**Hand-over note: connector maker, visit of Tuesday**

They join a small socket and plug by hand at four benches and can't keep up. They want a floor-standing automatic assembly machine, fed by two vibratory bowls and worked by compressed air. Three sister plants have the same job, and I expect we can sell 20 machines a year.

**The parts.** Socket and plug are both round, 10 mm across, 6 mm high and about 1 g. Each works either way up. A joined pair is 11 mm high. Closing it takes up to 200 N.

**What they need**
- At least 20 pairs a minute, two shifts a day.
- No refilling more often than every 90 minutes at that rate. The edge that parts are tipped over may be 1,350 mm above the floor at most.
- Finished pairs must fall into their own crate, 300 mm high, which stands on the floor in front.
- The bay is 1,150 mm wide and 1,350 mm deep for the machine and its leads; the crate stands in the aisle.
- The goods lift limits the machine to 400 kg.
- Supply is 220 V, 50 Hz, single phase, 500 W at most. Air is 0.5 MPa at a G1/4 connection.
- The hall is dry and indoors. One operator stands in front. Hands must be kept out of the moving tools, and one button must stop everything.

**Money.** They will sign if our works cost stays under about 12,000 euros.

**Our side.** We are a small builder of special machines. The mill travels 800 x 500 mm, and one fitter builds each machine. Twenty a year won't pay for expensive tooling.

## Design

**What the brief turns into**

Twenty pairs a minute leaves 3.0 s a pair. Two shifts make several million strokes a year, so whatever slides against the parts must be hard or replaceable. The main loads are 200 N at the joint and two bowls shaking at 100 Hz, since a magnet on 50 Hz pulls twice a cycle.

**One nest in 3 seconds**

1. *One fixed nest, no dial.* A rotary dial would overlap the steps, but it needs an indexer and several nests. One nest takes about 2.5 s: two slide changes at 0.3 s, punch strokes at 150 mm/s and 0.2 s for valves. The cost aim settles it.

2. *Bowls behind the station.* Bowls on either side of the 500 mm station plate would need 500 + 2 x 380 = 1,260 mm, and the bay has 1,150. Behind it, 484 mm apart, their pans span 864 mm and fit over a 900 mm table.

3. *A station that slopes 30 degrees.* On a level plate the parts would need vibration right up to the pusher. Here tan 30° = 0.58 beats sliding friction of about 0.3, so they slide in and settle at the low end of a pocket.

**Getting one part at a time to the nest**

4. *Bowls of 280 mm.* Ninety minutes needs 1,800 parts of 0.47 cm³, or 1.7 litres if half is air. To the return window's sill the bowl holds π x 1.385² x 0.42 = 2.5 litres, less 0.3 for the cone. A 200 mm bowl would hold under 1.3. Walls and pans are laser-cut, rolled and welded 304. Machined castings would need patterns for both hands.

5. *Leaf springs.* Three packs of two leaves, 30 x 2.66 mm and 61 mm free, stand at 85 mm radius. Flatwise they give 6 x 12EI/L³ x r², about 24 kN·m/rad with the slant. Edgewise bending and twist bring the estimate to 33. With estimated inertias of 0.135 and 0.18 kg·m², resonance falls a little over 100 Hz. At 0.2 degrees a leaf sees 136 MPa flatwise plus 46 edgewise.

6. *Closed tubes.* The way inside is 11 x 7 mm. A 10 x 6 part can neither stand on edge nor ride on another. A tube drops 194 mm from each bowl to a bought linear vibrator, whose track feeds the inlet.

7. *Escapement, then pusher.* A 2.5 mm chisel finger enters the nip above the fourth part and holds back the queue. A slide then carries one part 80 mm to the nest, and its flank shuts the inlet. Its shoulder meets a lug on the guide, with 2 mm of cylinder stroke left.

**Pressing and letting go on one line**

8. *A 25 mm press cylinder.* At 0.5 MPa it gives π/4 x 25² x 0.5 = 245 N; a 20 mm bore gives 157 and fails. Cylinder and punch share one axis, so the size 15 ball rail carries no pressing moment. Only on the stop screw, 40 mm off that axis, does it take 245 x 0.04 = 10 N·m, about a tenth of a usual size 15 guide's rating. The column does: 245 N x 51 mm on 64 x 18.5 mm is 3.4 MPa. Its two M8 screws see 245 x 60/10/2 = 735 N each.

9. *The anvil is also the gate.* Shut, the hardened blade carries the press load on the nest base. Moved 20 mm, it brings a hole under the nest and the same punch knocks the pair out. The openings grow downward, 10.2, 12, 14 and 16 mm, so that nothing catches. A pipe and a chute at 30 degrees then lead the pair out through the front, above the crate.

| Axis | Needs | Has |
|---|---|---|
| Bowl | 33,000 x 0.0035/17 = 6.8 N·m, at an estimated resonance gain of 17 | 7.3 N·m |
| Track | light parts at 100 Hz | 30 N, bought unit |
| Escapement | a few newtons | 39 N |
| Pusher | about 2 N plus seal drag | 100 N |
| Ram | 200 N | 245 N |
| Gate | about 5 N plus seal drag | 200 N |

The bowl's 7 % in hand rests on that estimated gain. Its swing must be measured empty and full; short of 0.2 degrees, it needs closer tuning or a stronger magnet.

**A table that stays under the lift's limit**

10. *Plate of 15.88 mm on a tube frame.* The table weighs 0.9 x 1.1 x 15.88 x 7.85 = 123 kg. At 30 mm it would weigh 110 kg more and take the machine from about 355 to 465 kg. The frame is 40 x 40 x 2.5 tube on four levelling feet.

11. *Shaking kept local.* Each bowl drive has a cast-iron base of about 18 kg on four rubber mounts. Six M6 screws hold the bowl by friction: 6 x 7,000 N x 0.15 x 0.09 m = 567 N·m, against less than 190 N·m of inertia torque.

**Air, wires and the operator**

12. Valves sit on one side of an upright backplate and electrics on the other. Tubes and cables rise through nine sealed entries in the table, and the console's cables run inside its post. The stop button drops the feeder contactor and the air through a safety relay. A pilot check keeps the ram up when the air goes.

**Making**

- *Frame:* sawn S235 tube, laser-cut plates and the folded DC01 front and rear panels, welded and powder coated together.
- *Table:* laser-cut and drilled in a jig, because it exceeds the mill's travel. The station plate fits the mill, so all its dowel holes are reamed in one holding.
- *Drive base:* sand cast. One pattern serves 40 a year, and its 12 block holes suit either hand.
- *Nest, guide and tracks:* milled from pre-hardened 42CrMo4.
- *Slides, blade, punch, bush and fingers:* O1 tool steel, hardened and ground for the two shifts.
- *Press column, head, ram and gate bar:* milled from C45 and nickel plated.
- *Brackets, blocks and clamps:* mostly milled 6061, anodised.
- *Tubes, straps and chute:* 304, bent or laser-cut.
- *Bowls:* lined with 1 mm of polyurethane; the outlet stays bare so that its gauging heights hold.
- *Bought:* cylinders, ball rail, linear vibrators, magnets, controllers, PLC, valves, air set, feet.

**Assembly and service**

1. Weld and coat the frame; fit feet, floor and the wired backplate.
2. Set down the table with its pillars by hoist, as it weighs about 135 kg and one fitter builds the machine, and screw it down; hang the chute and drop pipe.
3. Build the station on its plate from the dowelled nest outward, then set it on the pillars.
4. Shim the tracks 0.5 mm above the inlets.
5. Fit post and console.
6. Set the drives on their stands, lay in the drop tubes and lower the bowls onto their dowels.
7. Shim each tube's mouth 0.5 mm below its bowl's outlet, then set the stands' nuts until the tube ends 0.5 mm above its track.
8. Fit controllers and air set, connect, test the stop circuit and close the sides.

For service, slots and holes along tracks and tubes let a jam be seen and poked free. The nest bush lifts out once the guide is off and the nest sensor, whose tip keys it, is backed out.

**Check against the brief**

- *20 pairs a minute:* to be tested; the speeds above give 24.
- *200 N:* to be tested. It is 245 N at a full 0.5 MPa and about 220 if seal friction takes a tenth, so the air set must pass at least 0.46 MPa.
- *Two shifts:* to be tested, above all the leaves and slides.
- *90 minutes:* met by volume, about 2.2 litres against 1.7.
- *Loading edge 1,350 mm:* met, 1,211 at the top of the outlet fence. Filling from the front isn't shown: the nearest rim is 630 mm behind the front panel, and the console, 1,377 mm high, stands before the right bowl. Either the buyer must allow access from the side, or the bowls need filling chutes.
- *Crate 300 mm high:* met; the mouth's lower edge is at 353 mm and reaches 37 mm beyond the foot pads.
- *Bay 1,150 x 1,350 mm:* met, 1,023 x 1,186 from foot pad to tower light and from chute to rear feet. The mains lead's bend makes it about 1,230 deep, which leaves 120 mm in front of the chute for the air hose.
- *400 kg:* about 355 kg by adding up the pieces, above the program's first estimate of 315; to be weighed.
- *220 V, 500 W:* met; the feeders take at most 2 x 160 + 2 x 30 = 380 VA. That leaves 120 W for the controls, whose 100 W supply draws about 115 W even at full load; valves, screen, light and fan take 32.
- *Air, 0.5 MPa at G1/4:* the connection is met, as the air set's inlet is G1/4. Whether the pressure is enough hangs on the 200 N test; if not, the press needs a 32 mm cylinder, which gives 402 N.
- *Dry indoor hall:* met; blackened steel needs no more than oil there.
- *One stop button:* provided; the circuit is to be tested.
- *Hands kept out:* **missed.** I left the station open for clearing jams, and only the stop button protects a hand. It needs an interlocked hood before delivery.
- *12,000 euros:* not costed; pieces, fitter's hours and the missing hood must be priced before we make an offer. The single nest, rolled bowls, bought vibrators and shared casting serve it.

Other trade-offs: each bowl fits only its own carrier, the feeders are tuned by hand, and another part size means new nest tools, tracks and tubes.

design.py (build123d, millimetres) builds the pieces and their assembly, and ends with product, the parts list, where each made piece names the folder of its shop programs. Its other words: bodies: what moves as one, the first standing still; joins: how the copies of a body hold; joints: a tree, each at 0 in the pose drawn; stops: copies that meet at the end of a range; springs: their two ends; cables: drawn only; order: each copy with the way it comes from, and how far; show: about six seconds of the product at work; carries: the load of its use; yearly: how many are made in a year; spec: the ratings, loads, sizes and flows of such a product; drives: what moves each axis; tools: tool points with their payload; tolerances: datums, sizes and fits that matter, by piece. Part 1 of 5:

FILE: design.py
"""Two-bowl pneumatic assembly machine: feeds a socket and a plug to one nest, presses them together and drops them down a chute."""

from collections import namedtuple
from functools import cache
from math import cos, radians, sin, sqrt, tan

from build123d import *


UP, DOWN, LEFT, RIGHT, FORE, AFT = (0, 0, 1), (0, 0, -1), (-1, 0, 0), (1, 0, 0), (0, -1, 0), (0, 1, 0)
SIDES = (-1, 1)
CUT = Mode.SUBTRACT

# Stock sheet and plate
GA22, GA20, GA18, GA16, GA14, GA12, GA11 = 0.76, 0.91, 1.21, 1.52, 1.9, 2.66, 3.04
PLATE_5, PLATE_6, PLATE_10, PLATE_13, PLATE_16 = 4.76, 6.35, 9.53, 12.7, 15.88

# Metric screws
PITCH = {3: 0.5, 4: 0.7, 5: 0.8, 6: 1, 8: 1.25, 10: 1.5, 12: 1.75, 16: 2}
CLEARANCE = {3: 3.4, 4: 4.5, 5: 5.5, 6: 6.6, 8: 9, 10: 11, 12: 13.5}
COUNTERBORE = {4: 8, 5: 10, 6: 11, 8: 15, 10: 18}
CAP_HEAD = {3: (5.5, 2.5), 4: (7, 3), 5: (8.5, 4), 6: (10, 5), 8: (13, 6), 10: (16, 8)}
SMALL_KEY, FLAT_HEAD = {3: 2, 4: 2.5, 5: 3, 6: 4, 8: 5, 10: 6}, 2.24  # ISO 10642 head, in diameters
DRILL_POINT, CLINCH_HOLE, RIVET_NUT_HOLE, COARSE_M5, RELIEF = 118, 5.4, 7, 6.5, 1
FIT = 0.02  # a hole for an m6 pin is reamed so much under size where it grips, and over where it slips
LEAD_IN, LEAD_ANGLE = 0.7, 30  # at each mouth that the parts enter


def grid(xs, ys):
    return [(x, y) for x in xs for y in ys]


def pair(half, middle=0):
    return (middle - half, middle + half)


def polar(radius, angle, across=0):
    a = radians(angle)
    return (radius * cos(a) - across * sin(a), radius * sin(a) + across * cos(a))


def shifted(points, *origins):
    return [(x + dx, y + dy) for dx, dy in origins for x, y in points]


def level(z, points):
    return [(x, y, z) for x, y in points]


# Cabinet: x from its middle, y from its front face
CABINET_W, CABINET_D, CABINET_Z = 880, 1080, 100
TABLE_Z, TABLE_LIP = 700, 10
TUBE, TUBE_WALL, TUBE_R = 40, 2.5, 4
FRAME_TOP, FRAME_BOTTOM = TABLE_Z - PLATE_16, CABINET_Z + PLATE_10
LEG_X, LEG_YS = (CABINET_W - TUBE) / 2, (TUBE / 2, CABINET_D - TUBE / 2)
LEGS = grid(pair(LEG_X), LEG_YS)
LEG_H, BAY_W, BAY_D = FRAME_TOP - FRAME_BOTTOM, CABINET_W - 2 * TUBE, CABINET_D - 2 * TUBE
BAY_H, BAY_Y, BAY_Z = LEG_H - 2 * TUBE, CABINET_D / 2, (FRAME_TOP + FRAME_BOTTOM) / 2
RAIL_ZS = pair((LEG_H - TUBE) / 2, BAY_Z)
FLOOR_RAIL_XS, FLOOR_SCREW_YS, FLOOR_W = (-LEG_X, 110, LEG_X), (-250, 0, 250), 852
GUSSET, GUSSET_HOLE, GUSSET_EARTH, TABLE_EARTH = 70, 19, (33, 33), (330, 780)
TABLE_SCREWS = grid(pair(BAY_W / 2 - GUSSET_HOLE), pair(BAY_D / 2 - GUSSET_HOLE, BAY_Y))
PANEL_FLANGE, PANEL_GAP = 15, 1.5
STITCH_XS, STITCH_W, STITCH_NOTCH, STITCH_REACH = (-200, 0, 200), 10, 14, 0.86  # lugs lie on the rails' round corners, are filed to fit and take the stitch welds
SIDE_RECESS, SIDE_GAP, SIDE_FLANGE, TAB = 3, 2, 10, 26
SIDE_SCREWS = grid(pair(BAY_D / 2 - TAB / 2), pair(190))
HANDLES, HANDLE_CUTOUT = grid(pair(300), [170]), (100, 30)
VENTS, VENT = grid((-90, 0, 90), range(-190, -110, 14)), (70, 5)
FOOT_D, FOOT_H, STEM_TOP, ANCHOR_R, ANCHOR_TURN = 105, 28, 150, 36, {-1: -125, 1: 90}

# Front panel: x, and height above the floor
CHUTE_WINDOW_AT, CHUTE_WINDOW = (0, 394), (90, 98)
NAMEPLATE_AT, NAMEPLATE = (-63, 499), (300, 106)
NAMEPLATE_SCREWS = grid(pair(143), pair(46))
TRACK_CONTROLS, TRACK_CONTROL = [(117, 541), (175, 541)], (56, 118, 50)
BOWL_CONTROLS, BOWL_CONTROL = [(247, 555), (327, 555)], (77, 84, 50)
TRACK_CONTROL_SCREWS, BOWL_CONTROL_SCREWS = [(19, 65), (-19, -65)], [(27, 49), (-27, -49)]
KNOB_AT, ROCKER_AT, KEYPAD_AT, DISPLAY_AT, PLUG_X = (7, 36), (-10, 2), (0, 3), (14, 20), 21
TRACK_LEAD_XS, TRACK_LEAD_Z, BOWL_LEAD_ZS = pair(9), 434, (422, 442)
LEAD_HOLES = [(x + dx, TRACK_LEAD_Z) for x, _ in TRACK_CONTROLS for dx in TRACK_LEAD_XS] + [(x + PLUG_X, z) for x, _ in BOWL_CONTROLS for z in BOWL_LEAD_ZS]
GROMMET_HOLE = 10
AIR_SET_AT, AIR_OUT, AIR_UNIT_X, AIR_BODY = (-279, 570), 35, 33, 42
AIR_SCREWS, AIR_ELBOW_X, AIR_INLET_X, AIR_HOLE = [(0, 38), (0, -42)], 87, -163, 17

# Rear panel, seen from behind, from its middle
FAN_AT, FAN, FAN_SCREWS = (230, 110), 120, grid(pair(52.5), pair(52.5))  # 120 mm fan, holes 105 square
ISOLATOR_AT, GLAND_AT = (-280, 130), (-280, -190)

# Backplate, seen from the right, from its middle
BACKPLATE_W, BACKPLATE_H, BACKPLATE_FLANGE, BACKPLATE_SET = 560, BAY_H - GA18, 32, 18
BACKPLATE_ROOM, ANGLE, ANGLE_SLOT_Y, ANGLE_PLAY = 8, (40, 50), -8, 4  # it ends short of the upper rail; slotted angles bridge the gap
ANGLES = grid(FLOOR_SCREW_YS, [(BACKPLATE_H - ANGLE[1]) / 2])
DIN_YS, DIN_L, DIN_H, DIN_SCREW_XS = (70, -130), 480, 7.5, pair(230)  # IEC 60715 rail, 35 x 7.5
DUCT_Y, DUCT, DUCT_SLOT = -30, (480, 60, 50), 20
PASS_AT, PASS_D, EARTH_AT = (-110, 190), 60, (258, -200)
MANIFOLD_AT, VALVE_XS, MANIFOLD_SCREWS = (-100, 20), range(-50, 51, 20), grid(pair(72), [0])
DUMP_AT, DUMP_SCREWS = (-235, 30), grid([0], pair(19))

# Sealed entries for tubes and cables in the table, which is the roof of the electrics
BUSH_HOLE, SMALL_BUSH_HOLE = 32, 10
BUSHES = {"left": (-240, 290), "right": (240, 290), "front": (-55, 130), "left rear": (-200, 400), "right rear": (200, 400), "press": (170, 350), "sensors": (0, 830), "left bowl": (-300, 615), "right bowl": (205, 1015)}

# Chute
CHUTE_MOUTH, CHUTE_SLOPE, CHUTE_W, CHUTE_H = (0, -70, 353), 30, 75, 38
CHUTE_L, CHUTE_LID_L, HANGER_W, HANGER_H, HANGER_FLANGE, HANGER_HOLE = 470, 370, 50, 104, 24, 14
CHUTE_FOOT_H, CHUTE_FOOT_Y = 47.9, (GA16 - GA11) / 2
PIPE_Y, PIPE_D, PIPE_WALL, PIPE_BOTTOM, PIPE_L, PIPE_FLANGE_D = 295, 40, 1.5, 640, 258, 80
PIPE_SCREWS, HANGER_SCREW_YS = grid([0], pair(31)), pair(14)

# Post and console
POST_AT, POST_W, POST_D, POST_CORES = (317, 555), 60, 30, grid(pair(15), [0])  # 30 x 60 profile with 8 mm slots
POST_FOOT, POST_FOOT_SCREWS, POST_WAY = (60, 80, 20), grid(pair(18), pair(29)), (11.1, 23.1)
CONSOLE_PAD = (274, 98, 8)  # width, depth and set-back
CONDUIT, CONDUIT_WALL, CONDUIT_OUT, CONDUIT_HOLE = (11, 23), 1, 2, (12, 24)  # 20 mm oval conduit
CONSOLE_AT, CONSOLE = (320, 510, 1277), (300, 200, 110)
POST_L = CONSOLE_AT[2] - CONSOLE[1] / 2 - TABLE_Z - POST_FOOT[2]
SCREEN_AT, SCREEN, SCREEN_CUTOUT, SCREEN_DEPTH = (-25, 1), (204, 150, 6), (192, 138), 30
GLASS_Y, GLASS, SCREEN_CLAMPS = 5, (156, 88), grid(pair(60), pair(60))
BUTTONS, BUTTON_HOLE = grid([112], (59, -1, -61)), 22.3  # IEC 60947-5-1 mounting hole
CONSOLE_SCREWS = grid(pair(CONSOLE[0] / 2 - GA16 - TAB / 2), pair(82))
LIGHT_AT, LIGHT_REACH, LIGHT_D, LIGHT_BASE, LENS_H = (CONSOLE[0] / 2, 26, -50), 56, 48, 88, 45

# The parts that are joined (a socket recessed in both faces, a plug with a 1 mm spigot on both: either way up will do), and the tube that they slide in
PART_D, PART_H, JOINED_H = 10, 6, 11
WAY_W, WAY_H, WAY_WALL, WAY_GAP = PART_D + 1, PART_H + 1, 1, 1

# Station: origin on the plate's top under the nest, y up the slope, z square to the plate
STATION_AT, SLOPE = (0, 287, 915), 30
STATION = Pos(STATION_AT) * Rot(SLOPE, 0, 0)
PLATE_W, PLATE_YS, PILLAR_D, PILLAR_X, PILLAR_YS = 500, (-260, 90), 35, 221, (-230, 60)
PILLAR_TOPS = [(STATION * Pos(0, y, -PLATE_16)).position for y in PILLAR_YS]
PILLAR_HS = [top.Z - TABLE_Z for top in PILLAR_TOPS]
FIBRE_WAY, TRACK_FIBRE_WAY, DROP_D = (137, -80), (155, 72), 14
NEST_W, NEST_YS, BASE_FRONT, BASE_H, NEST_H, GATE_H = 144, (-78, 24), -100, 10, 22, 8
NEST_TOP = BASE_H + NEST_H
NEST_SCREWS, NEST_DOWELS, STOP_AT = grid(pair(61), (-67, -35)), grid(pair(24), [-64]), (21, -34)
NEST_BORE, NEST_BUSH_D, NEST_HEAD_D, NEST_MOUTH = 10.2, 15, 18, 0.4  # one bore from the gate up to the channel's floor
TRACK_X, PUSH_Y, PUSH_Z, RUN_PLAY = 80, -5.4, 46, 0.1
GUIDE_L, GUIDE_W, CHANNEL_W, CHANNEL_H = 280, 40, 21, 14  # 1.2 clear of the rod nut's corners
GUIDE_FLOOR, GUIDE_TOP = pair(CHANNEL_H / 2, PUSH_Z)
GUIDE_H = GUIDE_TOP - NEST_TOP
NEST_FLOOR = BASE_H + GATE_H
NEST_BUSH_H = GUIDE_FLOOR - NEST_FLOOR - 0.05  # the parts step down onto it
NEST_SIGHT_Z, NEST_SENSOR_L, EXIT_SENSOR_L = 26.5, 18, 16  # one sensor sees the plug in the nest, and its tip keys the bush; one sees the assembly leave
GUIDE_SCREW_X, COVER_SCREW_X, WALL_YS, COVER_FROM = 48, 128, pair(15), 10
GUIDE_DOWELS = grid(pair(26), WALL_YS[:1])
SLIDE_NOSE, SLIDE_TAIL, POCKET_W, SIGHT_Z = 12, 86, PART_D + 0.5, 43
POCKET_Y, POCKET_FLARE = (POCKET_W - PART_D) / 2 - PUSH_Y, 3  # a part that lies at the pocket's low end is centred on the nest
SLIDE_STOP_W, SLIDE_STOP_H, SLIDE_STEP_Y = 5, 5.5, -4.5  # each slide's shoulder meets this lug on the guide's front wall with its pocket over the nest
JOINT_X, JOINT_MOUTH = 80, 13.5  # the T-slot's neck ends inside the tail
JOINT_HEAD, JOINT_NECK, JOINT_PLAY = 5, 5, 0.2  # floating joints
BRACKET_T, BRACKET_W, BRACKET_FOOT, BRACKET_SCREWS = 10, 28, (58, 10), grid([0], pair(23))
PUSH_BRACKET_X, STOP_BRACKET_X, STOP_WEB = 198, 135, 5
WAY_Z = GUIDE_FLOOR + WAY_WALL + WAY_H / 2
FINGER_D, FINGER_TIP, FINGER_BEVEL, FINGER_L, FINGER_NECK, FINGER_BODY = 2.5, 0.2, 14, 32, (4.5, 11), (7, 13)
FINGER_Y = 3.5 * PART_D + 0.4 + FINGER_D / 2  # its straight side passes 0.4 above the fourth part; its bevel eases the fifth back by 1.4
INLET_FROM, INLET_TO, INLET_R, INLET_LEAD, INLET_PINCH = 6, 75, 40, 20, 0.6  # a tube stands proud of its seat by the pinch, so that its strap grips it
INLET_BLOCK_W, INLET_BLOCK_YS, INLET_BLOCK_H = 28, (25, 62), GUIDE_FLOOR + WAY_H + 2 * WAY_WALL - INLET_PINCH
INLET_SCREWS, STRAP_Y, STRAP_SCREWS = grid([0], (33, 54)), 53, grid(pair(10), [0])
SENSOR_BLOCK_X, SENSOR_BLOCK_W = 85, 24
SENSOR_STEPS, SENSOR_BLOCK_END, SENSOR_BLOCK_SCREWS = ((-108, 10), (-88, 37), (-37, 51)), -27, grid([0], (-99, -62))
GATE_W, GATE_YS, GATE_STROKE = 24, (-132, 8), 20
GATE_BAR, GATE_BAR_Z, GATE_PIN_XS, GATE_PIN_Z = (104, 10, 23), 3, pair(41), 19
BLADE_SCREW_XS, YOKE_SCREW_XS, NIPPLES = pair(6), pair(20), grid(GATE_PIN_XS, [-56])
TWIN, TWIN_Y, TWIN_RODS, TWIN_SCREWS, TWIN_PORTS = (54, 73, 21), -142, pair(12), grid(pair(23.5), [-36]), grid([0], (-16, -58))
COLUMN_W, COLUMN_YS, COLUMN_H, HEAD_T, HEAD_FRONT = 64, (40, 60), 220, 15, -20
COLUMN_SCREWS, COLUMN_DOWELS = grid(pair(22), [50]), grid(pair(8), [50])
BALL_RAIL_Z, BALL_RAIL_L, BALL_RAIL_SCREWS = 121, 160, (-60, 0, 60)  # size 15 rail, M4 at 60 pitch
CARRIAGE_H, CARRIAGE_SCREWS = 24, grid(pair(13), pair(13))
RAIL_SEAT, CARRIAGE_SEAT = (15.06, 1.5), (34.06, 2)  # width and depth of the grooves that line the punch up with the nest
RAIL_Y = COLUMN_YS[0] + RAIL_SEAT[1]
CARRIAGE_Y = RAIL_Y - CARRIAGE_H
RAM_YS, RAM_Z, RAM_H, PUNCH_PLATE_T = (-38, CARRIAGE_Y + CARRIAGE_SEAT[1]), 65, 38, 8
RAM_SCREWS, RAM_DOWELS, RAM_NECK, RAM_TEE = grid(pair(24), [-26]), grid(pair(24), [4]), 11.1, 19
# The punch goes down through a slide's pocket and seats its part; it presses until the parts close; with the gate open it goes on to the stop and knocks them out
PUNCH_D, PUNCH_HEAD, PUNCH_CLEAR = 9, (14, 4), 0.5  # on the stop it stands clear of the shut gate
PUNCH_L = RAM_Z - NEST_FLOOR - PUNCH_CLEAR

# Round cylinders with the nose and rod end of ISO 6432 and a plain rear cap. out: rod tip to mounting face, withdrawn (WF + AM); flats: of a rod that can't turn
Air = namedtuple("Air", "bore stroke barrel cap_d cap length nose nose_pitch nose_l rod rod_pitch thread out port port_pitch flats", defaults=[0])
PUSH_AIR = Air(16, TRACK_X + 2, 17.5, 20, 12, 127, 16, 1.5, 18, 6, 1, 16, 38, 5, 0.8)
STOP_AIR = Air(10, 10, 11.5, 17, 10, 56, 12, 1.25, 12, 4, 0.7, 12, 28, 5, 0.8, flats=4.2)
RAM_AIR = Air(25, 80, 26.5, 30, 26, 160, 22, 1.5, 24, 10, 1.25, 22, 50, 9.73, 0.907)  # G1/8 ports
RAM_TRAVEL = 75  # the stop screw ends the stroke 5 before the piston would
RAM_CLEAR, CLEAR_SWITCH_Z = 40, 85  # a third switch tells that the punch has left the slides' way

# Linear tracks
INLET_BEND = (STATION * Pos(0, INLET_TO, WAY_Z)).position
TRACK_L, TRACK_W, TRACK_FLOOR = 280, 24, 16.5
TRACK_FLARE = (1.2, 8)  # how much wider a side its entry is, and how long
TRACK_Y = INLET_BEND.Y + INLET_R * sin(radians(SLOPE)) + INLET_LEAD + WAY_GAP + TRACK_L / 2
TRACK_COVER_SCREWS, TRACK_SCREWS = grid(pair(8.7), (-125, 0, 125)), grid([0], pair(100))
RISER_D, RISER_H, RISER_SHIM, RISERS, RISER_PLATE = 40, 164, 1, grid([0], pair(45)), (52, 170)  # the stand sways near 190 Hz, well above its 100 Hz drive
VIBRATOR_Z, TRACK_Z, VIBRATOR_SCREWS = TABLE_Z + RISER_H + RISER_SHIM + PLATE_13, 976, grid(pair(18), pair(75))
VIBRATOR_H = TRACK_Z - VIBRATOR_Z

# Stands and bowl drives: z from the stand plate's top
BOWL_X, BOWL_Y, STAND_Z = 242, 820, 893
STAND_X, STAND, STAND_RODS, STAND_ROD_L = 222, (332, 336), grid(pair(148), pair(150)), 240
DRIVE_TURN = {-1: 0, 1: 215}
ISOLATOR_R, ISOLATOR_ANGLES, ISOLATOR_D, ISOLATOR_H, SEAT_D = 105, (45, 135, 225, 315), 35, 20, 48
DRIVE_FEET = [polar(ISOLATOR_R, a) for a in ISOLATOR_ANGLES]
DRIVE_D, BOSS_D, BOSS_H, DISC_H, SPIGOT_H, DRAFT = 268, 42, 12, 33, 14, 2
DRIVE_BASE_Z, DRIVE_BASE_H, DRIVE_H = GA11 + ISOLATOR_H, BOSS_H + DISC_H + SPIGOT_H, 197
COVER_D, COVER_H, COVER_SEAM, COVER_SCREW_ANGLES = 250, 125, 45, (0, 90, 180)
SPIGOT_D, SPIGOT_LEAD = 246.8, 1.5  # 0.8 of play in the rolled cover
COVER_SLOT, COVER_LEAD = (-65, 61, 12, 84), (-113, 60)  # angle and height; the slot takes a feeler gauge
CARRIER_D, CARRIER_Z, DRIVE_EARTH = 240, DRIVE_H - PLATE_16, (-70, -80)
# Six M6 at 7 kN hold 570 N m by friction, against the bowl's 150 N m of inertia torque; two dowels put its outlet back in place
BOWL_BOLTS, BOWL_DOWELS = [polar(90, a) for a in range(0, 360, 60)], [polar(80, 90), polar(70, 210)]
PACK_R, PACK_ANGLES, PACK_SLANT = 85, (30, 150, 270), 15  # the cover's slot looks between two packs at the magnet's gap
# Six leaves, 61 free, give 33 kN m/rad (24 flatwise, 8 edgewise, 1 in twist). Bowl (0.135 kg m2) and base (0.18) swing against each other at 102 Hz;
# the controller is set 3 % under that, where the gain of 17 turns the magnet's 7.3 N m into 0.2 degrees
LEAF_W, LEAF_L, LEAF_GRIP, LEAF_BOLT_XS = 30, 97, 18, pair(7)
LEAF_BOLT, LEAF_BOLT_HOLE = 8, 8.4  # class 12.9 in ISO 273 fine holes, tightened to 40 N m on dry leaves
LEAF_HOLE, PACK_T = (LEAF_L - LEAF_GRIP) / 2, 2 * GA12 + GA22
PACK_HALF = (CARRIER_Z - DRIVE_BASE_Z - DRIVE_BASE_H) / 2
SPRING_BLOCK_W, SPRING_BLOCK_H, SPRING_BLOCK_BACK, SPRING_BLOCK_SCREWS = 44, 19.3, 20, grid(pair(15), [11])
SPRING_SEAT = (Pos(0, 0, PACK_HALF) * Rot(-PACK_SLANT, 0, 0) * Pos(0, PACK_T / 2, -LEAF_HOLE)).position
PACK_SCREWS = [polar(PACK_R + x, a, s * y) for a in PACK_ANGLES for s in SIDES for x, y in SPRING_BLOCK_SCREWS]  # for either hand
ARMATURE, ARMATURE_SCREWS, MAGNET_GAP, MAGNET_H, MAGNET_FOOT, JACKS = (76, 40, 18), grid(pair(25), [0]), 0.6, 68, 6, grid(pair(50), [0])
MAGNET_Z = CARRIER_Z - ARMATURE[2] - MAGNET_GAP - MAGNET_H

# Bowls: z from the carrier's top; angles are those of the left bowl, which feeds clockwise
BOWL_Z, BOWL_R, BOWL_H, WELD_GAP, SEAM = STAND_Z + DRIVE_H, 140, 96, 0.1, 0.1
BOWL_SEAM, BOWL_LIP, RETURN_WINDOW = 120, (157, 230, 106), (11, 33, 45, 60)  # the sill lies above 2.2 litres of parts, between two turns of the spiral
CONE_FLAT, CONE_R, CONE_H, HUB_D = 35, 115, 16, 30
SPIRAL_W, SPIRAL_T, SPIRAL_SWEEP, SPIRAL_END, SPIRAL_BANK = 20, 2, 840, 155, 2  # one helix that climbs at under 3 degrees and leans to the wall
SPIRAL_R, SPIRAL_START = BOWL_R - GA16 - WELD_GAP - SPIRAL_W / 2, (SPIRAL_END + SPIRAL_SWEEP) % 360
SPIRAL_Z = -(SPIRAL_T + SPIRAL_W * sin(radians(SPIRAL_BANK))) / 2
SPIRAL_RISE = BOWL_H + GA16 - GA11 + 1  # it ends in a step down onto the outlet
SPIRAL_PITCH = SPIRAL_RISE * 360 / SPIRAL_SWEEP
PAN_R, PAN_STEP, PAN_DEEP, PAN_SHALLOW, PAN_GAP = 190, 97, (11, 98), (52, 105), (-31, 9)
PAN_RETURN, PAN_RIBS, RIB_H = 44, (48, 81, 114), 20  # the floors step down to this height at the window; ribs from wall to wall carry the outlet
PAN_W, PAN_HOLE = PAN_R - GA16 - BOWL_R - 2 * WELD_GAP, (25, 34, 12)  # angle, height and diameter of the holes that the bowl hangs by to be lined
OUTLET_AT, OUTLET_INNER = (12, 20), (22, 16, 134)
FENCE_R = BOWL_X - TRACK_X - OUTLET_AT[0] + PART_D / 2 + GA16  # centres a part on the drop tube
FENCE_H, FENCE_ARC, ENTRY_ARC, WIPER_ANGLE, WIPER_W = 23, 84, 77, 55, 17
KERB_H, KERB_ARC, KERB_ANGLE = 5, 84, 118  # ends while two parts still pass abreast
SCALLOP_ANGLE, SCALLOP_R, SCALLOP_LEDGE, RAIL_ANGLES = 24, 20, 8, (2, 18)  # parts out of file drop at the scallop; from there a rail keeps the file to the tube
DEFLECTOR_L, DEFLECTOR_H, DEFLECTOR_SLANT = 62, BOWL_H - PAN_RETURN - GA16, 48  # shuts the pan from wall to wall and carries the outlet's tip

# Drop tubes and their rods
DROP_R, DROP_ANGLE, DROP_LEAD = 50, 70, 20
DROP_Y, DROP_Z = BOWL_Y + OUTLET_AT[1] - WAY_GAP, BOWL_Z + BOWL_H + 1 + WAY_H / 2
DROP_FALL = DROP_Z - (TRACK_Z + TRACK_FLOOR + 0.5 + WAY_H / 2)
DROP_STRAIGHT = (DROP_FALL - 2 * DROP_R * (1 - cos(radians(DROP_ANGLE)))) / sin(radians(DROP_ANGLE))
DROP_TAIL = DROP_Y - (TRACK_Y + TRACK_L / 2 + WAY_GAP) - DROP_LEAD - 2 * DROP_R * sin(radians(DROP_ANGLE)) - DROP_STRAIGHT * cos(radians(DROP_ANGLE))
DROP_PATH = [DROP_LEAD, (DROP_ANGLE, DROP_R), DROP_STRAIGHT, (-DROP_ANGLE, DROP_R), DROP_TAIL]  # lengths, and bends downward
INLET_PATH = [INLET_TO - INLET_FROM, (SLOPE, INLET_R), INLET_LEAD]
ROD_D, ROD_L, ROD_THREAD, ROD_OFFSET, ROD_Y, TOMMY_Z = 12, 410, 26, 13, 830, 402
ROD_CLAMP, ROD_CLAMP_Z, LUG_SCREW_ZS, LUG = (28, 18, 26), 1218, pair(7), (13, 46)
EYE_CLAMP_Z, EYE_CLAMP_H, EYE_CLAMP_BACK = 1257, 14, 12
EYE_SLOPE, EYE_SLEEVE, SIGHT_D, POKES = 35, 40, 4.5, range(20, 121, 25)  # the queue is watched where the tube is steep enough to empty itself
EYE_Y = round(DROP_Y - DROP_LEAD - (DROP_R + (WAY_H + WAY_WALL) / 2) * sin(radians(EYE_SLOPE)) - ROD_Y)
REST_Y, REST_D, REST_REACH, REST_ARM, REST_SCREWS = 702, 20, 46, 24, grid(pair(8), [0])  # holds the tube's outlet in line with the track
REST_SHIM = 2.5  # a pack of 0 to 4.5 under the rest sets the tube's mouth to the bowl's outlet
REST_FLOOR, REST_STRAP_Y = DROP_Z - DROP_FALL - WAY_H / 2 - WAY_WALL - STAND_Z - REST_SHIM, 9 - REST_REACH
REST_H = REST_FLOOR + WAY_H + 2 * WAY_WALL - INLET_PINCH
CLAMP_XS = (ROD_OFFSET + LUG[0] / 2 - ROD_CLAMP[0], ROD_OFFSET + LUG[0] / 2)

# ---------------------------------------------------------------- holes

Holes = namedtuple("Holes", "kind d at depth way blind head sunk cone", defaults=(DOWN, False, 0, 0, 0))


def tapped(size, at, depth, way=DOWN, blind=False):
    return Holes("tap", size, at, depth, way, blind)


def clear(size, at, depth, way=DOWN, sunk=0):
    return Holes("drill", CLEARANCE[size], at, depth, way, False, COUNTERBORE[size] if sunk else 0, sunk)


def countersunk(size, at, depth):
    return Holes("drill", CLEARANCE[size], at, depth, cone=round(FLAT_HEAD * size, 2))


def drilled(d, at, depth, way=DOWN):
    return Holes("drill", d, at, depth, way)


def reamed(d, at, depth, way=DOWN, blind=False, head=0, sunk=0):
    return Holes("ream", d, at, depth, way, blind, head, sunk)


def pilot(holes):
    """Diameter and full depth of the drill that goes before a tap or a reamer."""
    if holes.kind == "tap":
        return round(holes.d - PITCH[holes.d] + 0.01, 1), holes.depth + 3 * PITCH[holes.d] * holes.blind
    if holes.kind == "ream":
        return round(holes.d - (0.2 if holes.d < 13 else 0.5), 1), holes.depth + 2 * holes.blind
    return holes.d, holes.depth


def both(x, y):
    return grid(pair(x), [y])


def in_roof(slope, steps):
    """Holes in the drop tube's roof, so far past where its first bend has reached this slope."""
    spots = shifted([polar(DROP_R + WAY_H / 2 + WAY_WALL, 90 - slope, -step) for step in steps], (DROP_LEAD, -DROP_R))
    return drilled(SIGHT_D, [(0, y, z) for y, z in spots], 2 * WAY_WALL, (0, *polar(-1, 90 - slope)))


CENTRE = [(0, 0)]
ALL_STAND_RODS = shifted(STAND_RODS, *both(STAND_X, BOWL_Y))
ALL_RISERS = shifted(RISERS, *both(TRACK_X, TRACK_Y))

FOOT_PLATE_HOLES = {"stem": tapped(16, level(PLATE_10, CENTRE), PLATE_10)}
GUSSET_HOLES = {"table": tapped(10, [(GUSSET_HOLE, GUSSET_HOLE, PLATE_13)], PLATE_13), "earth": tapped(4, [(*GUSSET_EARTH, 0)], PLATE_13, UP)}
TAB_HOLES = {"panel": tapped(5, level(PLATE_6, CENTRE), PLATE_6)}
FLOOR_RAIL_HOLES = {"rivet nuts": Holes("drill", RIVET_NUT_HOLE, [(0, TUBE / 2, y) for y in FLOOR_SCREW_YS], TUBE_WALL, FORE, cone=RIVET_NUT_HOLE + 1)}
FLOOR_HOLES = {"sides": drilled(COARSE_M5, level(GA18, grid(pair(LEG_X), FLOOR_SCREW_YS)), GA18), "middle": drilled(COARSE_M5, level(GA18, grid(FLOOR_RAIL_XS[1:2], FLOOR_SCREW_YS)), GA18)}
SIDE_PANEL_HOLES = {"tabs": drilled(COARSE_M5, level(0, SIDE_SCREWS), GA18)}
FAN_HOLES = clear(4, level(0, shifted(FAN_SCREWS, FAN_AT)), GA16)
FRONT_CLINCHES = shifted(TRACK_CONTROL_SCREWS, *TRACK_CONTROLS) + shifted(BOWL_CONTROL_SCREWS, *BOWL_CONTROLS) + shifted(AIR_SCREWS, AIR_SET_AT)
NAMEPLATE_HOLES = clear(3, level(GA20, NAMEPLATE_SCREWS), GA20)
BACKPLATE_FIXINGS = clear(5, [(x, GA14 - BACKPLATE_H / 2, -BACKPLATE_SET) for x in FLOOR_SCREW_YS], GA14, FORE)
ANGLE_FIXING = drilled(COARSE_M5, [(0, ANGLE[1] / 2 - GA14, -BACKPLATE_SET - GA14)], GA14, AFT)
GEAR_CLINCHES = grid(DIN_SCREW_XS, (*DIN_YS, DUCT_Y)) + [EARTH_AT] + shifted(ANGLES, (0, ANGLE_SLOT_Y))
VALVE_CLINCHES = shifted(MANIFOLD_SCREWS, MANIFOLD_AT) + shifted(DUMP_SCREWS, DUMP_AT)
TABLE_HOLES = {
    "frame": countersunk(10, level(0, TABLE_SCREWS), PLATE_16),
    "pillars": clear(8, level(-PLATE_16, grid(pair(PILLAR_X), [top.Y for top in PILLAR_TOPS]) + ALL_RISERS), PLATE_16, UP),
    "earth": tapped(4, level(-PLATE_16, [TABLE_EARTH]), 8, UP, True),
    "stands": tapped(12, level(0, ALL_STAND_RODS), PLATE_16),
    "post": tapped(8, level(0, shifted(POST_FOOT_SCREWS, POST_AT)), PLATE_16),
    "chute": tapped(5, level(0, shifted(PIPE_SCREWS + grid(pair(CHUTE_W / 2 + HANGER_HOLE), HANGER_SCREW_YS), (0, PIPE_Y))), PLATE_16),
}
HANGER_HOLES = clear(5, [(x, HANGER_H / 2 - GA16, -HANGER_HOLE) for x in HANGER_SCREW_YS], GA16, AFT)
PIPE_FLANGE_HOLES = clear(5, level(GA11, PIPE_SCREWS), GA11)
POST_HOLES = {"foot": tapped(8, level(0, POST_CORES), 22, UP), "console": tapped(8, level(POST_L, POST_CORES), 22)}
POST_FOOT_HOLES = {
    "table": clear(8, level(POST_FOOT[2], POST_FOOT_SCREWS), POST_FOOT[2], sunk=9),
    "post": Holes("drill", CLEARANCE[8], level(0, POST_CORES), POST_FOOT[2], UP, head=14, sunk=9),
}
CONSOLE_PAD_HOLES = {"post": clear(8, level(PLATE_5, POST_CORES), PLATE_5)}
CONSOLE_BACK_HOLES = clear(5, level(GA16, CONSOLE_SCREWS), GA16)
PILLAR_HOLES = [{"table": tapped(8, level(0, CENTRE), 18, UP, True), "plate": tapped(8, level(h, CENTRE), 16.5, (0, sin(radians(SLOPE)), -cos(radians(SLOPE))), True)} for h in PILLAR_HS]
STATION_PLATE_HOLES = {
    "pillars": countersunk(8, level(0, grid(pair(PILLAR_X), PILLAR_YS)), PLATE_16),
    "drop": drilled(DROP_D + 2, level(0, CENTRE), PLATE_16),
    "fibres": drilled(SMALL_BUSH_HOLE, level(0, both(*FIBRE_WAY) + both(*TRACK_FIBRE_WAY)), PLATE_16),
    "nest": tapped(6, level(0, NEST_SCREWS), PLATE_16),
    "dowels": reamed(6 - FIT, level(0, NEST_DOWELS + COLUMN_DOWELS), PLATE_16),
    "column": clear(8, level(-PLATE_16, COLUMN_SCREWS), PLATE_16, UP),
    "inlets": clear(5, level(-PLATE_16, shifted(INLET_SCREWS, *both(TRACK_X, 0))), PLATE_16, UP),
    "brackets": tapped(5, level(0, shifted(BRACKET_SCREWS, *both(PUSH_BRACKET_X, PUSH_Y), *both(STOP_BRACKET_X, FINGER_Y)) + shifted(SENSOR_BLOCK_SCREWS, *both(SENSOR_BLOCK_X, 0))), PLATE_16),
    "gate": tapped(4, level(0, shifted(TWIN_SCREWS, (0, TWIN_Y))), PLATE_16),
}
NEST_BASE_HOLES = {"screws": clear(6, level(BASE_H, NEST_SCREWS), BASE_H), "dowels": reamed(6 + FIT, level(BASE_H, NEST_DOWELS), BASE_H), "drop": drilled(DROP_D, level(BASE_H, CENTRE), BASE_H),
                   "sensor": tapped(4, [(0, NEST_YS[1], BASE_H / 2)], NEST_SENSOR_L, FORE)}
NEST_HOLES = {
    "screws": clear(6, level(NEST_H, NEST_SCREWS), NEST_H, sunk=7),
    "dowels": reamed(6 + FIT, level(NEST_H, NEST_DOWELS), NEST_H),
    "bush": reamed(NEST_BUSH_D, level(NEST_H, CENTRE), NEST_H - GATE_H),
    "sensor": tapped(4, [(0, NEST_YS[1], NEST_SIGHT_Z - BASE_H)], NEST_SENSOR_L, FORE),
    "guide": tapped(4, level(NEST_H, shifted(grid(pair(GUIDE_SCREW_X), WALL_YS), (0, PUSH_Y))), 10, blind=True),
    "guide dowels": reamed(5 - FIT, level(NEST_H, shifted(GUIDE_DOWELS, (0, PUSH_Y))), NEST_H),
    "stop": tapped(6, level(NEST_H, [STOP_AT]), 14, blind=True),
    "nipples": tapped(5, level(NEST_H, NIPPLES), NEST_TOP - GATE_PIN_Z - 3),
    "vents": drilled(3, level(NEST_H, grid(GATE_PIN_XS, [-40])), NEST_TOP - GATE_PIN_Z - 2),
    "pins": reamed(8.1, [(x, NEST_YS[0], GATE_PIN_Z - BASE_H) for x in GATE_PIN_XS], 40, AFT, True),
}
NEST_BUSH_HOLES = {"sight": drilled(4.2, [(0, NEST_BUSH_D / 2 + 0.1, NEST_SIGHT_Z - NEST_FLOOR)], 3.5, FORE)}
GUIDE_HOLES = {
    "screws": clear(4, level(GUIDE_H, grid(pair(GUIDE_SCREW_X), WALL_YS)), GUIDE_H),
    "covers": tapped(4, level(GUIDE_H, grid(pair(COVER_SCREW_X), WALL_YS)), 9, blind=True),
    "dowels": reamed(5 + FIT, level(GUIDE_H, GUIDE_DOWELS), GUIDE_H),
    "bush": Holes("drill", PART_D, [(0, -PUSH_Y, 0)], GUIDE_FLOOR - NEST_TOP, UP, head=NEST_HEAD_D + 0.5, sunk=GUIDE_FLOOR - NEST_TOP + 0.05),
    "sights": clear(4, [(x, -GUIDE_W / 2, SIGHT_Z - NEST_TOP) for x in pair(TRACK_X)], (GUIDE_W - CHANNEL_W) / 2, AFT),
}
GUIDE_COVER_HOLES = {"nest": clear(4, level(GA11, grid([GUIDE_SCREW_X], WALL_YS)), GA11), "guide": clear(4, level(GA11, grid([COVER_SCREW_X], WALL_YS)), GA11)}
SLIDE_HOLES = {"sight": drilled(4, [(0, POCKET_Y - POCKET_W / 2 + 0.5, z) for z in pair(PUSH_Z - SIGHT_Z)], 8, FORE)}  # for either hand
BRACKET_FIXINGS = clear(5, level(BRACKET_FOOT[1], BRACKET_SCREWS), BRACKET_FOOT[1])
PUSHER_BRACKET_HOLES, ESCAPEMENT_BRACKET_HOLES = ({"foot": BRACKET_FIXINGS, "nose": drilled(air.nose + play, [(BRACKET_T / 2, 0, z)], BRACKET_T, LEFT)} for air, z, play in ((PUSH_AIR, PUSH_Z, 0.5), (STOP_AIR, WAY_Z, 0.1)))
FINGER_HOLES = {"rod": tapped(4, level(FINGER_L, CENTRE), 8, blind=True)}
INLET_BLOCK_HOLES = {
    "plate": tapped(5, level(0, INLET_SCREWS), 12, UP, True),
    "strap": tapped(3, level(INLET_BLOCK_H, shifted(STRAP_SCREWS, (0, STRAP_Y))), 9, blind=True),
    "finger": drilled(FINGER_NECK[0] + 0.5, [(INLET_BLOCK_W / 2, FINGER_Y, WAY_Z)], INLET_BLOCK_W, LEFT),
}
INLET_TUBE_HOLES = {"finger": drilled(FINGER_D + 1, [(WAY_W / 2 + WAY_WALL, FINGER_Y - INLET_FROM, 0)], WAY_W + 2 * WAY_WALL, LEFT), "sight": drilled(4.5, [(0, STRAP_Y - INLET_FROM, WAY_H / 2 + WAY_WALL)], WAY_WALL)}
STRAP_HOLES = {"screws": clear(3, level(GA11, STRAP_SCREWS), GA11), "sensor": tapped(4, level(GA11, CENTRE), GA11)}
SENSOR_BLOCK_HOLES = {
    "toe": clear(5, level(SENSOR_STEPS[0][1], SENSOR_BLOCK_SCREWS[:1]), SENSOR_STEPS[0][1]),
    "body": clear(5, level(SENSOR_STEPS[1][1], SENSOR_BLOCK_SCREWS[1:]), SENSOR_STEPS[1][1], sunk=SENSOR_STEPS[1][1] - SENSOR_STEPS[0][1]),
    "sensor": tapped(4, [(x, SENSOR_BLOCK_END, SIGHT_Z) for x in pair(SENSOR_BLOCK_X - TRACK_X)], SENSOR_BLOCK_END - SENSOR_STEPS[2][0], FORE),  # for either hand
}
GATE_BLADE_HOLES = {
    "bar": tapped(4, level(GATE_H - RUN_PLAY, grid(BLADE_SCREW_XS, [GATE_YS[0] + GATE_BAR[1] / 2])), GATE_H - RUN_PLAY),
    "drop": drilled(DROP_D - 2, [(0, -GATE_STROKE, GATE_H - RUN_PLAY)], GATE_H - RUN_PLAY),
}
BAR_NOTCH = BASE_H + GATE_H - RUN_PLAY - GATE_BAR_Z
GATE_BAR_HOLES = {
    "blade": clear(4, level(GATE_BAR[2], grid(BLADE_SCREW_XS, [0])), GATE_BAR[2] - BAR_NOTCH),
    "yoke": clear(4, [(x, GATE_BAR[1] / 2, TWIN[2] / 2 - GATE_BAR_Z) for x in YOKE_SCREW_XS], GATE_BAR[1], FORE, sunk=4.5),
    "pins": reamed(8 - FIT, [(x, GATE_BAR[1] / 2, GATE_PIN_Z - GATE_BAR_Z) for x in GATE_PIN_XS], GATE_BAR[1], FORE),
}
COLUMN_HOLES = {
    "plate": tapped(8, level(0, COLUMN_SCREWS), 18, UP, True),
    "dowels": reamed(6 + FIT, level(0, COLUMN_DOWELS), 12, UP, True),
    "head": tapped(8, level(COLUMN_H, COLUMN_SCREWS), 18, blind=True),
    "rail": tapped(4, [(0, RAIL_Y, BALL_RAIL_Z + z) for z in BALL_RAIL_SCREWS], 11, AFT, True),
}
HEAD_PLATE_HOLES = {"column": clear(8, level(HEAD_T, COLUMN_SCREWS), HEAD_T, sunk=8.5), "nose": drilled(RAM_AIR.nose + 0.5, level(HEAD_T, CENTRE), HEAD_T)}
RAM_HOLES = {
    "carriage": clear(4, [(x, RAM_YS[0], RAM_H / 2 + z) for x, z in CARRIAGE_SCREWS], CARRIAGE_Y - RAM_YS[0], AFT, sunk=25.5),
    "punch plate": clear(5, level(RAM_H, RAM_SCREWS), RAM_H, sunk=10),
    "dowels": reamed(5 - FIT, level(0, RAM_DOWELS), 10, UP, True),
}
PUNCH_PLATE_HOLES = {
    "punch": reamed(PUNCH_D, level(PUNCH_PLATE_T, CENTRE), PUNCH_PLATE_T, head=PUNCH_HEAD[0] + 1, sunk=PUNCH_HEAD[1]),
    "ram": tapped(5, level(PUNCH_PLATE_T, RAM_SCREWS), PUNCH_PLATE_T),
    "dowels": reamed(5 + FIT, level(PUNCH_PLATE_T, RAM_DOWELS), PUNCH_PLATE_T),
}
RISER_HOLES = {"table": tapped(8, level(0, CENTRE), 18, UP, True), "plate": tapped(6, level(RISER_H, CENTRE), 14, blind=True)}
RISER_PLATE_HOLES = {"risers": clear(6, level(PLATE_13, RISERS), PLATE_13, sunk=7), "vibrator": tapped(6, level(PLATE_13, VIBRATOR_SCREWS), PLATE_13)}
TRACK_HOLES = {"cover": tapped(3, level(TRACK_FLOOR + WAY_H, TRACK_COVER_SCREWS), 6, blind=True), "vibrator": tapped(5, level(0, TRACK_SCREWS), 8, UP, True)}
TRACK_COVER_HOLES = clear(3, level(GA16, TRACK_COVER_SCREWS), GA16)
STAND_PLATE_HOLES = {s: {
    "rods": clear(12, level(PLATE_13, STAND_RODS), PLATE_13),
    "drive": clear(8, level(0, shifted([polar(ISOLATOR_R, a + DRIVE_TURN[s]) for a in ISOLATOR_ANGLES], (s * (BOWL_X - STAND_X), 0))), PLATE_13, UP),
    "rod": tapped(ROD_D, [(s * (TRACK_X + ROD_OFFSET - STAND_X), ROD_Y - BOWL_Y, PLATE_13)], PLATE_13),
    "rest": clear(5, level(0, shifted(REST_SCREWS, (s * (TRACK_X - STAND_X), REST_Y - BOWL_Y))), PLATE_13, UP),
} for s in SIDES}
DRIVE_BASE_HOLES = {
    "feet": tapped(8, level(0, DRIVE_FEET), 16, UP, True),
    "blocks": tapped(6, level(DRIVE_BASE_H, PACK_SCREWS), 16, blind=True),
    "earth": tapped(4, level(DRIVE_BASE_H, [DRIVE_EARTH]), 8, blind=True),
    "jacks": tapped(8, level(DRIVE_BASE_H, JACKS), 16, blind=True),
}
SPIGOT_HOLES = {a: tapped(4, [(*polar(SPIGOT_D / 2, a), DRIVE_BASE_H - SPIGOT_H / 2)], 9, (*polar(-1, a), 0), True) for a in COVER_SCREW_ANGLES}
DRIVE_COVER_HOLES = [clear(4, [(*polar(COVER_D / 2, a), SPIGOT_H / 2)], 3, (*polar(-1, a), 0)) for a in COVER_SCREW_ANGLES]
SPRING_BLOCK_HOLES = {"screws": clear(6, level(SPRING_BLOCK_H, SPRING_BLOCK_SCREWS), SPRING_BLOCK_H)}
SPRING_SEAT_HOLES = {"bolt": tapped(LEAF_BOLT, [(x, SPRING_SEAT.Y, SPRING_SEAT.Z) for x in LEAF_BOLT_XS], 12, (0, cos(radians(PACK_SLANT)), -sin(radians(PACK_SLANT))), True)}
CARRIER_HOLES = {
    "blocks": tapped(6, level(PLATE_16, PACK_SCREWS), PLATE_16),
    "armature": clear(6, level(PLATE_16, ARMATURE_SCREWS), PLATE_16, sunk=7),
    "bowl": tapped(8, level(PLATE_16, CENTRE), PLATE_16),
    "bottom": tapped(6, level(PLATE_16, BOWL_BOLTS), PLATE_16),
    "dowels": reamed(6 - FIT, level(PLATE_16, BOWL_DOWELS), PLATE_16),
}
BOTTOM_HOLES = {"centre": clear(8, level(GA11, CENTRE), GA11), "bolts": clear(6, level(GA11, BOWL_BOLTS), GA11), "dowels": reamed(6 + FIT, level(GA11, BOWL_DOWELS), GA11)}
ARMATURE_HOLES = {"carrier": tapped(6, level(ARMATURE[2], ARMATURE_SCREWS), ARMATURE[2])}
HUB_HOLES = {"screw": clear(8, level(CONE_H, CENTRE), CONE_H)}
ROD_HOLES = {"lock": tapped(4, level(ROD_L, CENTRE), 10, blind=True), "tommy": drilled(5.1, [(ROD_D / 2, 0, TOMMY_Z)], ROD_D, LEFT)}  # the bar slides out, so that the bowl lifts off
DROP_TUBE_HOLES = {"sight": in_roof(EYE_SLOPE, [0]), "pokes": in_roof(DROP_ANGLE, POKES)}  # to see and free the queue
REST_HOLES = {"plate": tapped(5, level(0, REST_SCREWS), 14, UP, True), "strap": tapped(3, level(REST_H, shifted(STRAP_SCREWS, (0, REST_STRAP_Y))), 9, blind=True)}
TUBE_CLAMP_HOLES = {
    "rod": drilled(ROD_D + 0.1, level(ROD_CLAMP[2] / 2, CENTRE), ROD_CLAMP[2]),
    "lug": tapped(4, [(ROD_OFFSET, ROD_CLAMP[1] / 2, z) for z in LUG_SCREW_ZS], ROD_CLAMP[1], FORE),
    "lock": tapped(5, [(CLAMP_XS[1], 0, 0)], 14.5, LEFT),
}
LUG_BOTTOM = DROP_Z + WAY_H / 2 + WAY_WALL - ROD_CLAMP_Z
LUG_HOLES = clear(4, level(GA11, grid([0], LUG_SCREW_ZS)), GA11)
SENSOR_CLAMP_HOLES = {
    "rod": drilled(ROD_D + 0.1, level(EYE_CLAMP_H / 2, CENTRE), EYE_CLAMP_H),
    "sensor": tapped(6, [(ROD_OFFSET, EYE_Y, EYE_CLAMP_H / 2)], EYE_CLAMP_H),
    "lock": tapped(4, [(0, EYE_CLAMP_BACK, 0)], 7, FORE),
}

# Faces of bought units
FLOW_OUT, VALVE_PORT, LEGEND_T, LENS_RING = (18, 0, 10), 9, 1.5, 5
PUSH_JOINT, RAM_JOINT = (PUSH_AIR.rod, 10, 22), (RAM_AIR.rod, 17, 31)  # thread, flats, length
TWIN_FIXINGS, TWIN_SWITCH_YS = clear(4, level(TWIN[2], TWIN_SCREWS), TWIN[2]), (-21, -52)
YOKE_THREADS = tapped(4, [(x, GATE_YS[0] - TWIN_Y, TWIN[2] / 2) for x in YOKE_SCREW_XS], 8, FORE)
BALL_RAIL_FIXINGS = clear(4, level(12.5, grid([0], BALL_RAIL_SCREWS)), 12.5, sunk=5.3)
CARRIAGE_THREADS = tapped(4, level(CARRIAGE_H, CARRIAGE_SCREWS), 7)
VIBRATOR_FIXINGS = clear(6, level(10, VIBRATOR_SCREWS), 10)
VIBRATOR_TOP_FIXINGS = clear(5, level(VIBRATOR_H - 10, TRACK_SCREWS), 10, UP)
AIR_SET_FIXINGS = clear(4, level(3, AIR_SCREWS), 3)
MANIFOLD_FIXINGS, DUMP_FIXINGS = clear(4, level(22, MANIFOLD_SCREWS), 22), clear(4, level(22, DUMP_SCREWS), 22)
TRACK_CONTROL_FIXINGS, BOWL_CONTROL_FIXINGS = clear(4, level(1.5, TRACK_CONTROL_SCREWS), 1.5), clear(4, level(1.5, BOWL_CONTROL_SCREWS), 1.5)
SCREEN_THREADS = tapped(4, level(-SCREEN_DEPTH, SCREEN_CLAMPS), 10, UP)
FAN_THREADS = tapped(4, level(0, FAN_SCREWS), 10)
DIN_FIXINGS = clear(4, level(1, grid(DIN_SCREW_XS, [0])), 1)

# Gear on the mounting rails: rail, x, and width, height, depth and terminals in a row
DIN_UNITS = {
    "Fibre amplifiers": (0, -185, (80, 70, 36, 8)), "Field terminals": (0, -70, (140, 50, 44, 20)), "PLC": (0, 80, (150, 90, 75, 20)), "Relays": (0, 190, (56, 76, 60, 4)),
    "Feeder terminals": (1, -170, (90, 50, 44, 12)), "Contactor": (1, -80, (45, 78, 80, 4)), "Safety relay": (1, -20, (45, 100, 110, 6)), "Fuse terminal": (1, 30, (32, 60, 50, 4)),
    "Power supply": (1, 90, (55, 90, 100, 6)), "Breaker": (1, 150, (36, 82, 70, 2)), "Earth terminals": (1, 200, (48, 50, 44, 8)),
}


def ports(air):
    return [(air.cap_d / 2 - 1, 0, z) for z in (air.cap / 2, air.length - air.cap / 2)]


# ---------------------------------------------------------------- features


def block(xs, ys, zs, mode=Mode.ADD):
    with Locations((min(xs), min(ys), min(zs))):
        Box(*(abs(b - a) for a, b in (xs, ys, zs)), align=Align.MIN, mode=mode)


def boss(d, length, at=(0, 0, 0), way=UP, mode=Mode.ADD, to=None):
    """A cylinder, or a cone that ends at the diameter 'to'."""
    with Locations(Plane(origin=at, z_dir=way)):
        if to is None:
            Cylinder(d / 2, length, align=(Align.CENTER, Align.CENTER, Align.MIN), mode=mode)
        else:
            Cone(d / 2, to / 2, length, align=(Align.CENTER, Align.CENTER, Align.MIN), mode=mode)


def hexagon(flats, length, at=(0, 0, 0), way=UP, mode=Mode.ADD):
    with BuildSketch(Plane(origin=at, z_dir=way)) as outline:
        RegularPolygon(flats / 2, 6, major_radius=False)
    extrude(outline.sketch, length, mode=mode)


def pad(width, height, zs, radius=0, at=CENTRE, mode=Mode.ADD):
    with BuildSketch(Plane.XY.offset(zs[0])) as outline:
        with Locations(*at):
            RectangleRounded(width, height, radius) if radius else Rectangle(width, height)
    extrude(outline.sketch, zs[1] - zs[0], mode=mode)


def oblong(width, length, depth, plane=Plane.XY, mode=CUT):
    """A round-ended slot along the plane's y."""
    with BuildSketch(plane) as outline:
        SlotOverall(length, width, rotation=90)
    extrude(outline.sketch, depth, mode=mode)


def prism(corners, plane, length, mode=Mode.ADD):
    """A polygon, extruded evenly to both sides of its plane."""
    with BuildSketch(plane) as outline:
        Polygon(*corners, align=None)
    extrude(outline.sketch, length / 2, both=True, mode=mode)


def turned(profile, at=Plane.XZ):
    """A profile of (radius, height), revolved about its plane's upright."""
    with BuildSketch(at) as outline:
        Polygon(*profile, align=None)
    revolve(outline.sketch, Axis(at.origin, at.y_dir))


def relief(radius, shoulder):
    """A round groove under a shoulder, for the grinding wheel and against cracks in the quench."""
    with BuildSketch(Plane.XZ) as groove:
        with Locations((radius + RELIEF / 2, shoulder - RELIEF / 2)):
            SlotCenterToCenter(RELIEF, RELIEF)
    revolve(groove.sketch, Axis.Z, mode=CUT)


def sector(radii, angles, zs, mode=Mode.ADD):
    with BuildSketch(Plane.XZ.rotated((0, 0, angles[0]))) as outline:
        with Locations((radii[0], zs[0])):
            Rectangle(radii[1] - radii[0], zs[1] - zs[0], align=Align.MIN)
    revolve(outline.sketch, Axis.Z, angles[1] - angles[0], mode=mode)


def drill(*groups):
    for holes in groups:
        core, reach = pilot(holes)
        for at in holes.at:
            boss(holes.d, holes.depth, at, holes.way, CUT)
            if holes.sunk:
                boss(holes.head, holes.sunk, at, holes.way, CUT)
            if holes.cone:
                boss(holes.cone, holes.cone / 2, at, holes.way, CUT, to=0)
            if holes.blind:
                boss(core, reach, at, holes.way, CUT)
                boss(core, core / 2 / tan(radians(DRILL_POINT / 2)), Vector(at) + Vector(holes.way) * reach, holes.way, CUT, to=0)


def folded(width, height, depth, t, edges=(LEFT, RIGHT, FORE, AFT)):
    """A sheet with its outer face on z = 0 and flanges folded down at the edges named; the inside radius is one thickness."""
    def span(low, high, size, inset):
        return (-size / 2 + inset * (low in edges), size / 2 - inset * (high in edges))

    flat = span(LEFT, RIGHT, width, 2 * t), span(FORE, AFT, height, 2 * t)
    walls = span(LEFT, RIGHT, width, t + 0.2), span(FORE, AFT, height, t + 0.2)
    block(*flat, (-t, 0))
    for edge in edges:
        across = 0 if edge[0] else 1
        out = (width, height)[across] / 2
        with BuildSketch(Plane(origin=Vector(edge) * (out - 2 * t) + Vector(0, 0, -2 * t), x_dir=edge, z_dir=Vector(edge).cross(Vector(UP)))) as bend:
            Circle(2 * t)
            Circle(t, mode=CUT)
            Rectangle(2 * t, 2 * t, align=Align.MIN, mode=Mode.INTERSECT)
        extrude(bend.sketch, flat[1 - across][1], both=True)
        wall = (edge[across] * (out - t), edge[across] * out)
        block(*((walls[0], wall) if across else (wall, walls[1])), (-depth, -2 * t))


def frame_tube(length):
    pad(TUBE, TUBE, pair(length / 2), TUBE_R)
    pad(TUBE - 2 * TUBE_WALL, TUBE - 2 * TUBE_WALL, pair(length / 2), TUBE_R - TUBE_WALL, mode=CUT)


def feed_tube(path):
    """Flat tube that starts at the origin along +y: straight lengths, and (angle, radius) bends. Gives the plane of its far end."""
    here = Plane(origin=(0, 0, 0), x_dir=RIGHT, z_dir=AFT)
    for step in path:
        with BuildSketch(here) as section:
            Rectangle(WAY_W + 2 * WAY_WALL, WAY_H + 2 * WAY_WALL)
            Rectangle(WAY_W, WAY_H, mode=CUT)
        if isinstance(step, tuple):
            angle, radius = step
            side = 1 if angle > 0 else -1
            revolve(section.sketch, Axis(here.origin + here.y_dir * side * radius, (-side, 0, 0)), abs(angle))
            here = Plane(here.location * Pos(0, side * radius, 0) * Rot(-angle, 0, 0) * Pos(0, -side * radius, 0))
        else:
            extrude(section.sketch, step, dir=here.z_dir)
            here = here.offset(step)
    return here


def tube_mouth(face):
    """The lead-in of a flat tube, at an end face that looks outward."""
    with BuildSketch(face) as rim:
        Rectangle(WAY_W + 2 * LEAD_IN, WAY_H + 2 * LEAD_IN)
    extrude(rim.sketch, 3 * LEAD_IN, dir=-face.z_dir, taper=LEAD_ANGLE, mode=CUT)


# ---------------------------------------------------------------- cabinet


@cache
def make_leg():
    with BuildPart() as piece:
        frame_tube(LEG_H)
    return piece.part


@cache
def make_cross_rail():
    with BuildPart() as piece:
        frame_tube(BAY_W)
    return piece.part


@cache
def make_top_rail():
    with BuildPart() as piece:
        frame_tube(BAY_D)
    return piece.part


@cache
def make_floor_rail():
    with BuildPart() as piece:
        frame_tube(BAY_D)
        drill(*FLOOR_RAIL_HOLES.values())
    return piece.part


@cache
def make_foot_plate():
    with BuildPart() as piece:
        pad(TUBE, TUBE, (0, PLATE_10), TUBE_R)
        drill(*FOOT_PLATE_HOLES.values())
    return piece.part


@cache
def make_gusset():
    with BuildPart() as piece:
        with BuildSketch():
            Polygon((0, 0), (GUSSET, 0), (GUSSET, 10), (10, GUSSET), (0, GUSSET), align=None)
        extrude(amount=PLATE_13)
        drill(*GUSSET_HOLES.values())
    return piece.part


@cache
def make_panel_tab():
    with BuildPart() as piece:
        pad(TAB, TAB, (0, PLATE_6), 1)
        drill(*TAB_HOLES.values())
    return piece.part


def welded_tray():
    folded(BAY_W - 2 * PANEL_GAP, BAY_H - 2 * PANEL_GAP, PANEL_FLANGE, GA16)
    pad(STITCH_NOTCH, 2 * (PANEL_GAP + 2 * GA16), (-PANEL_FLANGE, 0), at=grid(STITCH_XS, pair(BAY_H / 2)), mode=CUT)
    pad(STITCH_W, BAY_H + 2 * STITCH_REACH, (-GA16, 0), at=grid(STITCH_XS, [0]))


@cache
def make_front_panel():
    with BuildPart() as piece:
        welded_tray()
        with BuildSketch(Plane(origin=(0, -BAY_Z, 0))):
            with Locations(CHUTE_WINDOW_AT):
                RectangleRounded(*CHUTE_WINDOW, 2)
            with Locations(*LEAD_HOLES):
                Circle(GROMMET_HOLE / 2)
            with Locations(*FRONT_CLINCHES):
                Circle(CLINCH_HOLE / 2)
            with Locations(*shifted(NAMEPLATE_SCREWS, NAMEPLATE_AT)):
                Circle(CLEARANCE[3] / 2)
            with Locations(*shifted([(AIR_ELBOW_X, 0)], AIR_SET_AT)):
                Circle(AIR_HOLE / 2)
        extrude(amount=-GA16, mode=CUT)
    return piece.part


@cache
def make_rear_panel():
    with BuildPart() as piece:
        welded_tray()
        with BuildSketch():
            for y in range(-48, 49, 8):  # finger guard of the fan
                with Locations((FAN_AT[0], FAN_AT[1] + y)):
                    SlotOverall(round(2 * sqrt((FAN / 2 - 3) ** 2 - y ** 2)), VENT[1])
            with Locations(ISOLATOR_AT):
                Circle(BUTTON_HOLE / 2)
            with Locations(GLAND_AT):
                Circle(16.3 / 2)
        extrude(amount=-GA16, mode=CUT)
        drill(FAN_HOLES)
    return piece.part


@cache
def make_side_panel():
    with BuildPart() as piece:
        folded(BAY_D - 2 * SIDE_GAP, BAY_H - 2 * SIDE_GAP, SIDE_FLANGE, GA18, (FORE, AFT))
        with BuildSketch():
            with Locations(*HANDLES):
                RectangleRounded(*HANDLE_CUTOUT, 2)
            with Locations(*VENTS):
                SlotOverall(*VENT)
        extrude(amount=-GA18, mode=CUT)
        drill(*SIDE_PANEL_HOLES.values())
    return piece.part


@cache
def make_cabinet_floor():
    with BuildPart() as piece:
        pad(FLOOR_W, BAY_D - 2 * SIDE_GAP, (0, GA18), 3)
        drill(*FLOOR_HOLES.values())
    return piece.part


@cache
def make_backplate():
    with BuildPart() as piece:
        folded(BACKPLATE_W, BACKPLATE_H, BACKPLATE_FLANGE, GA14, (FORE,))
        split(bisect_by=Plane.ZX.offset(BACKPLATE_H / 2 - BACKPLATE_ROOM), keep=Keep.BOTTOM)
        drill(drilled(PASS_D, level(0, [PASS_AT]), GA14), drilled(CLINCH_HOLE, level(0, VALVE_CLINCHES + GEAR_CLINCHES), GA14), BACKPLATE_FIXINGS)
    return piece.part


@cache
def make_backplate_angle():
    with BuildPart() as piece:
        folded(*ANGLE, BACKPLATE_FLANGE, GA14, (AFT,))
        oblong(CLEARANCE[4], CLEARANCE[4] + 2 * ANGLE_PLAY, GA14, Plane(origin=(0, ANGLE_SLOT_Y, -GA14)))
        drill(ANGLE_FIXING)
    return piece.part
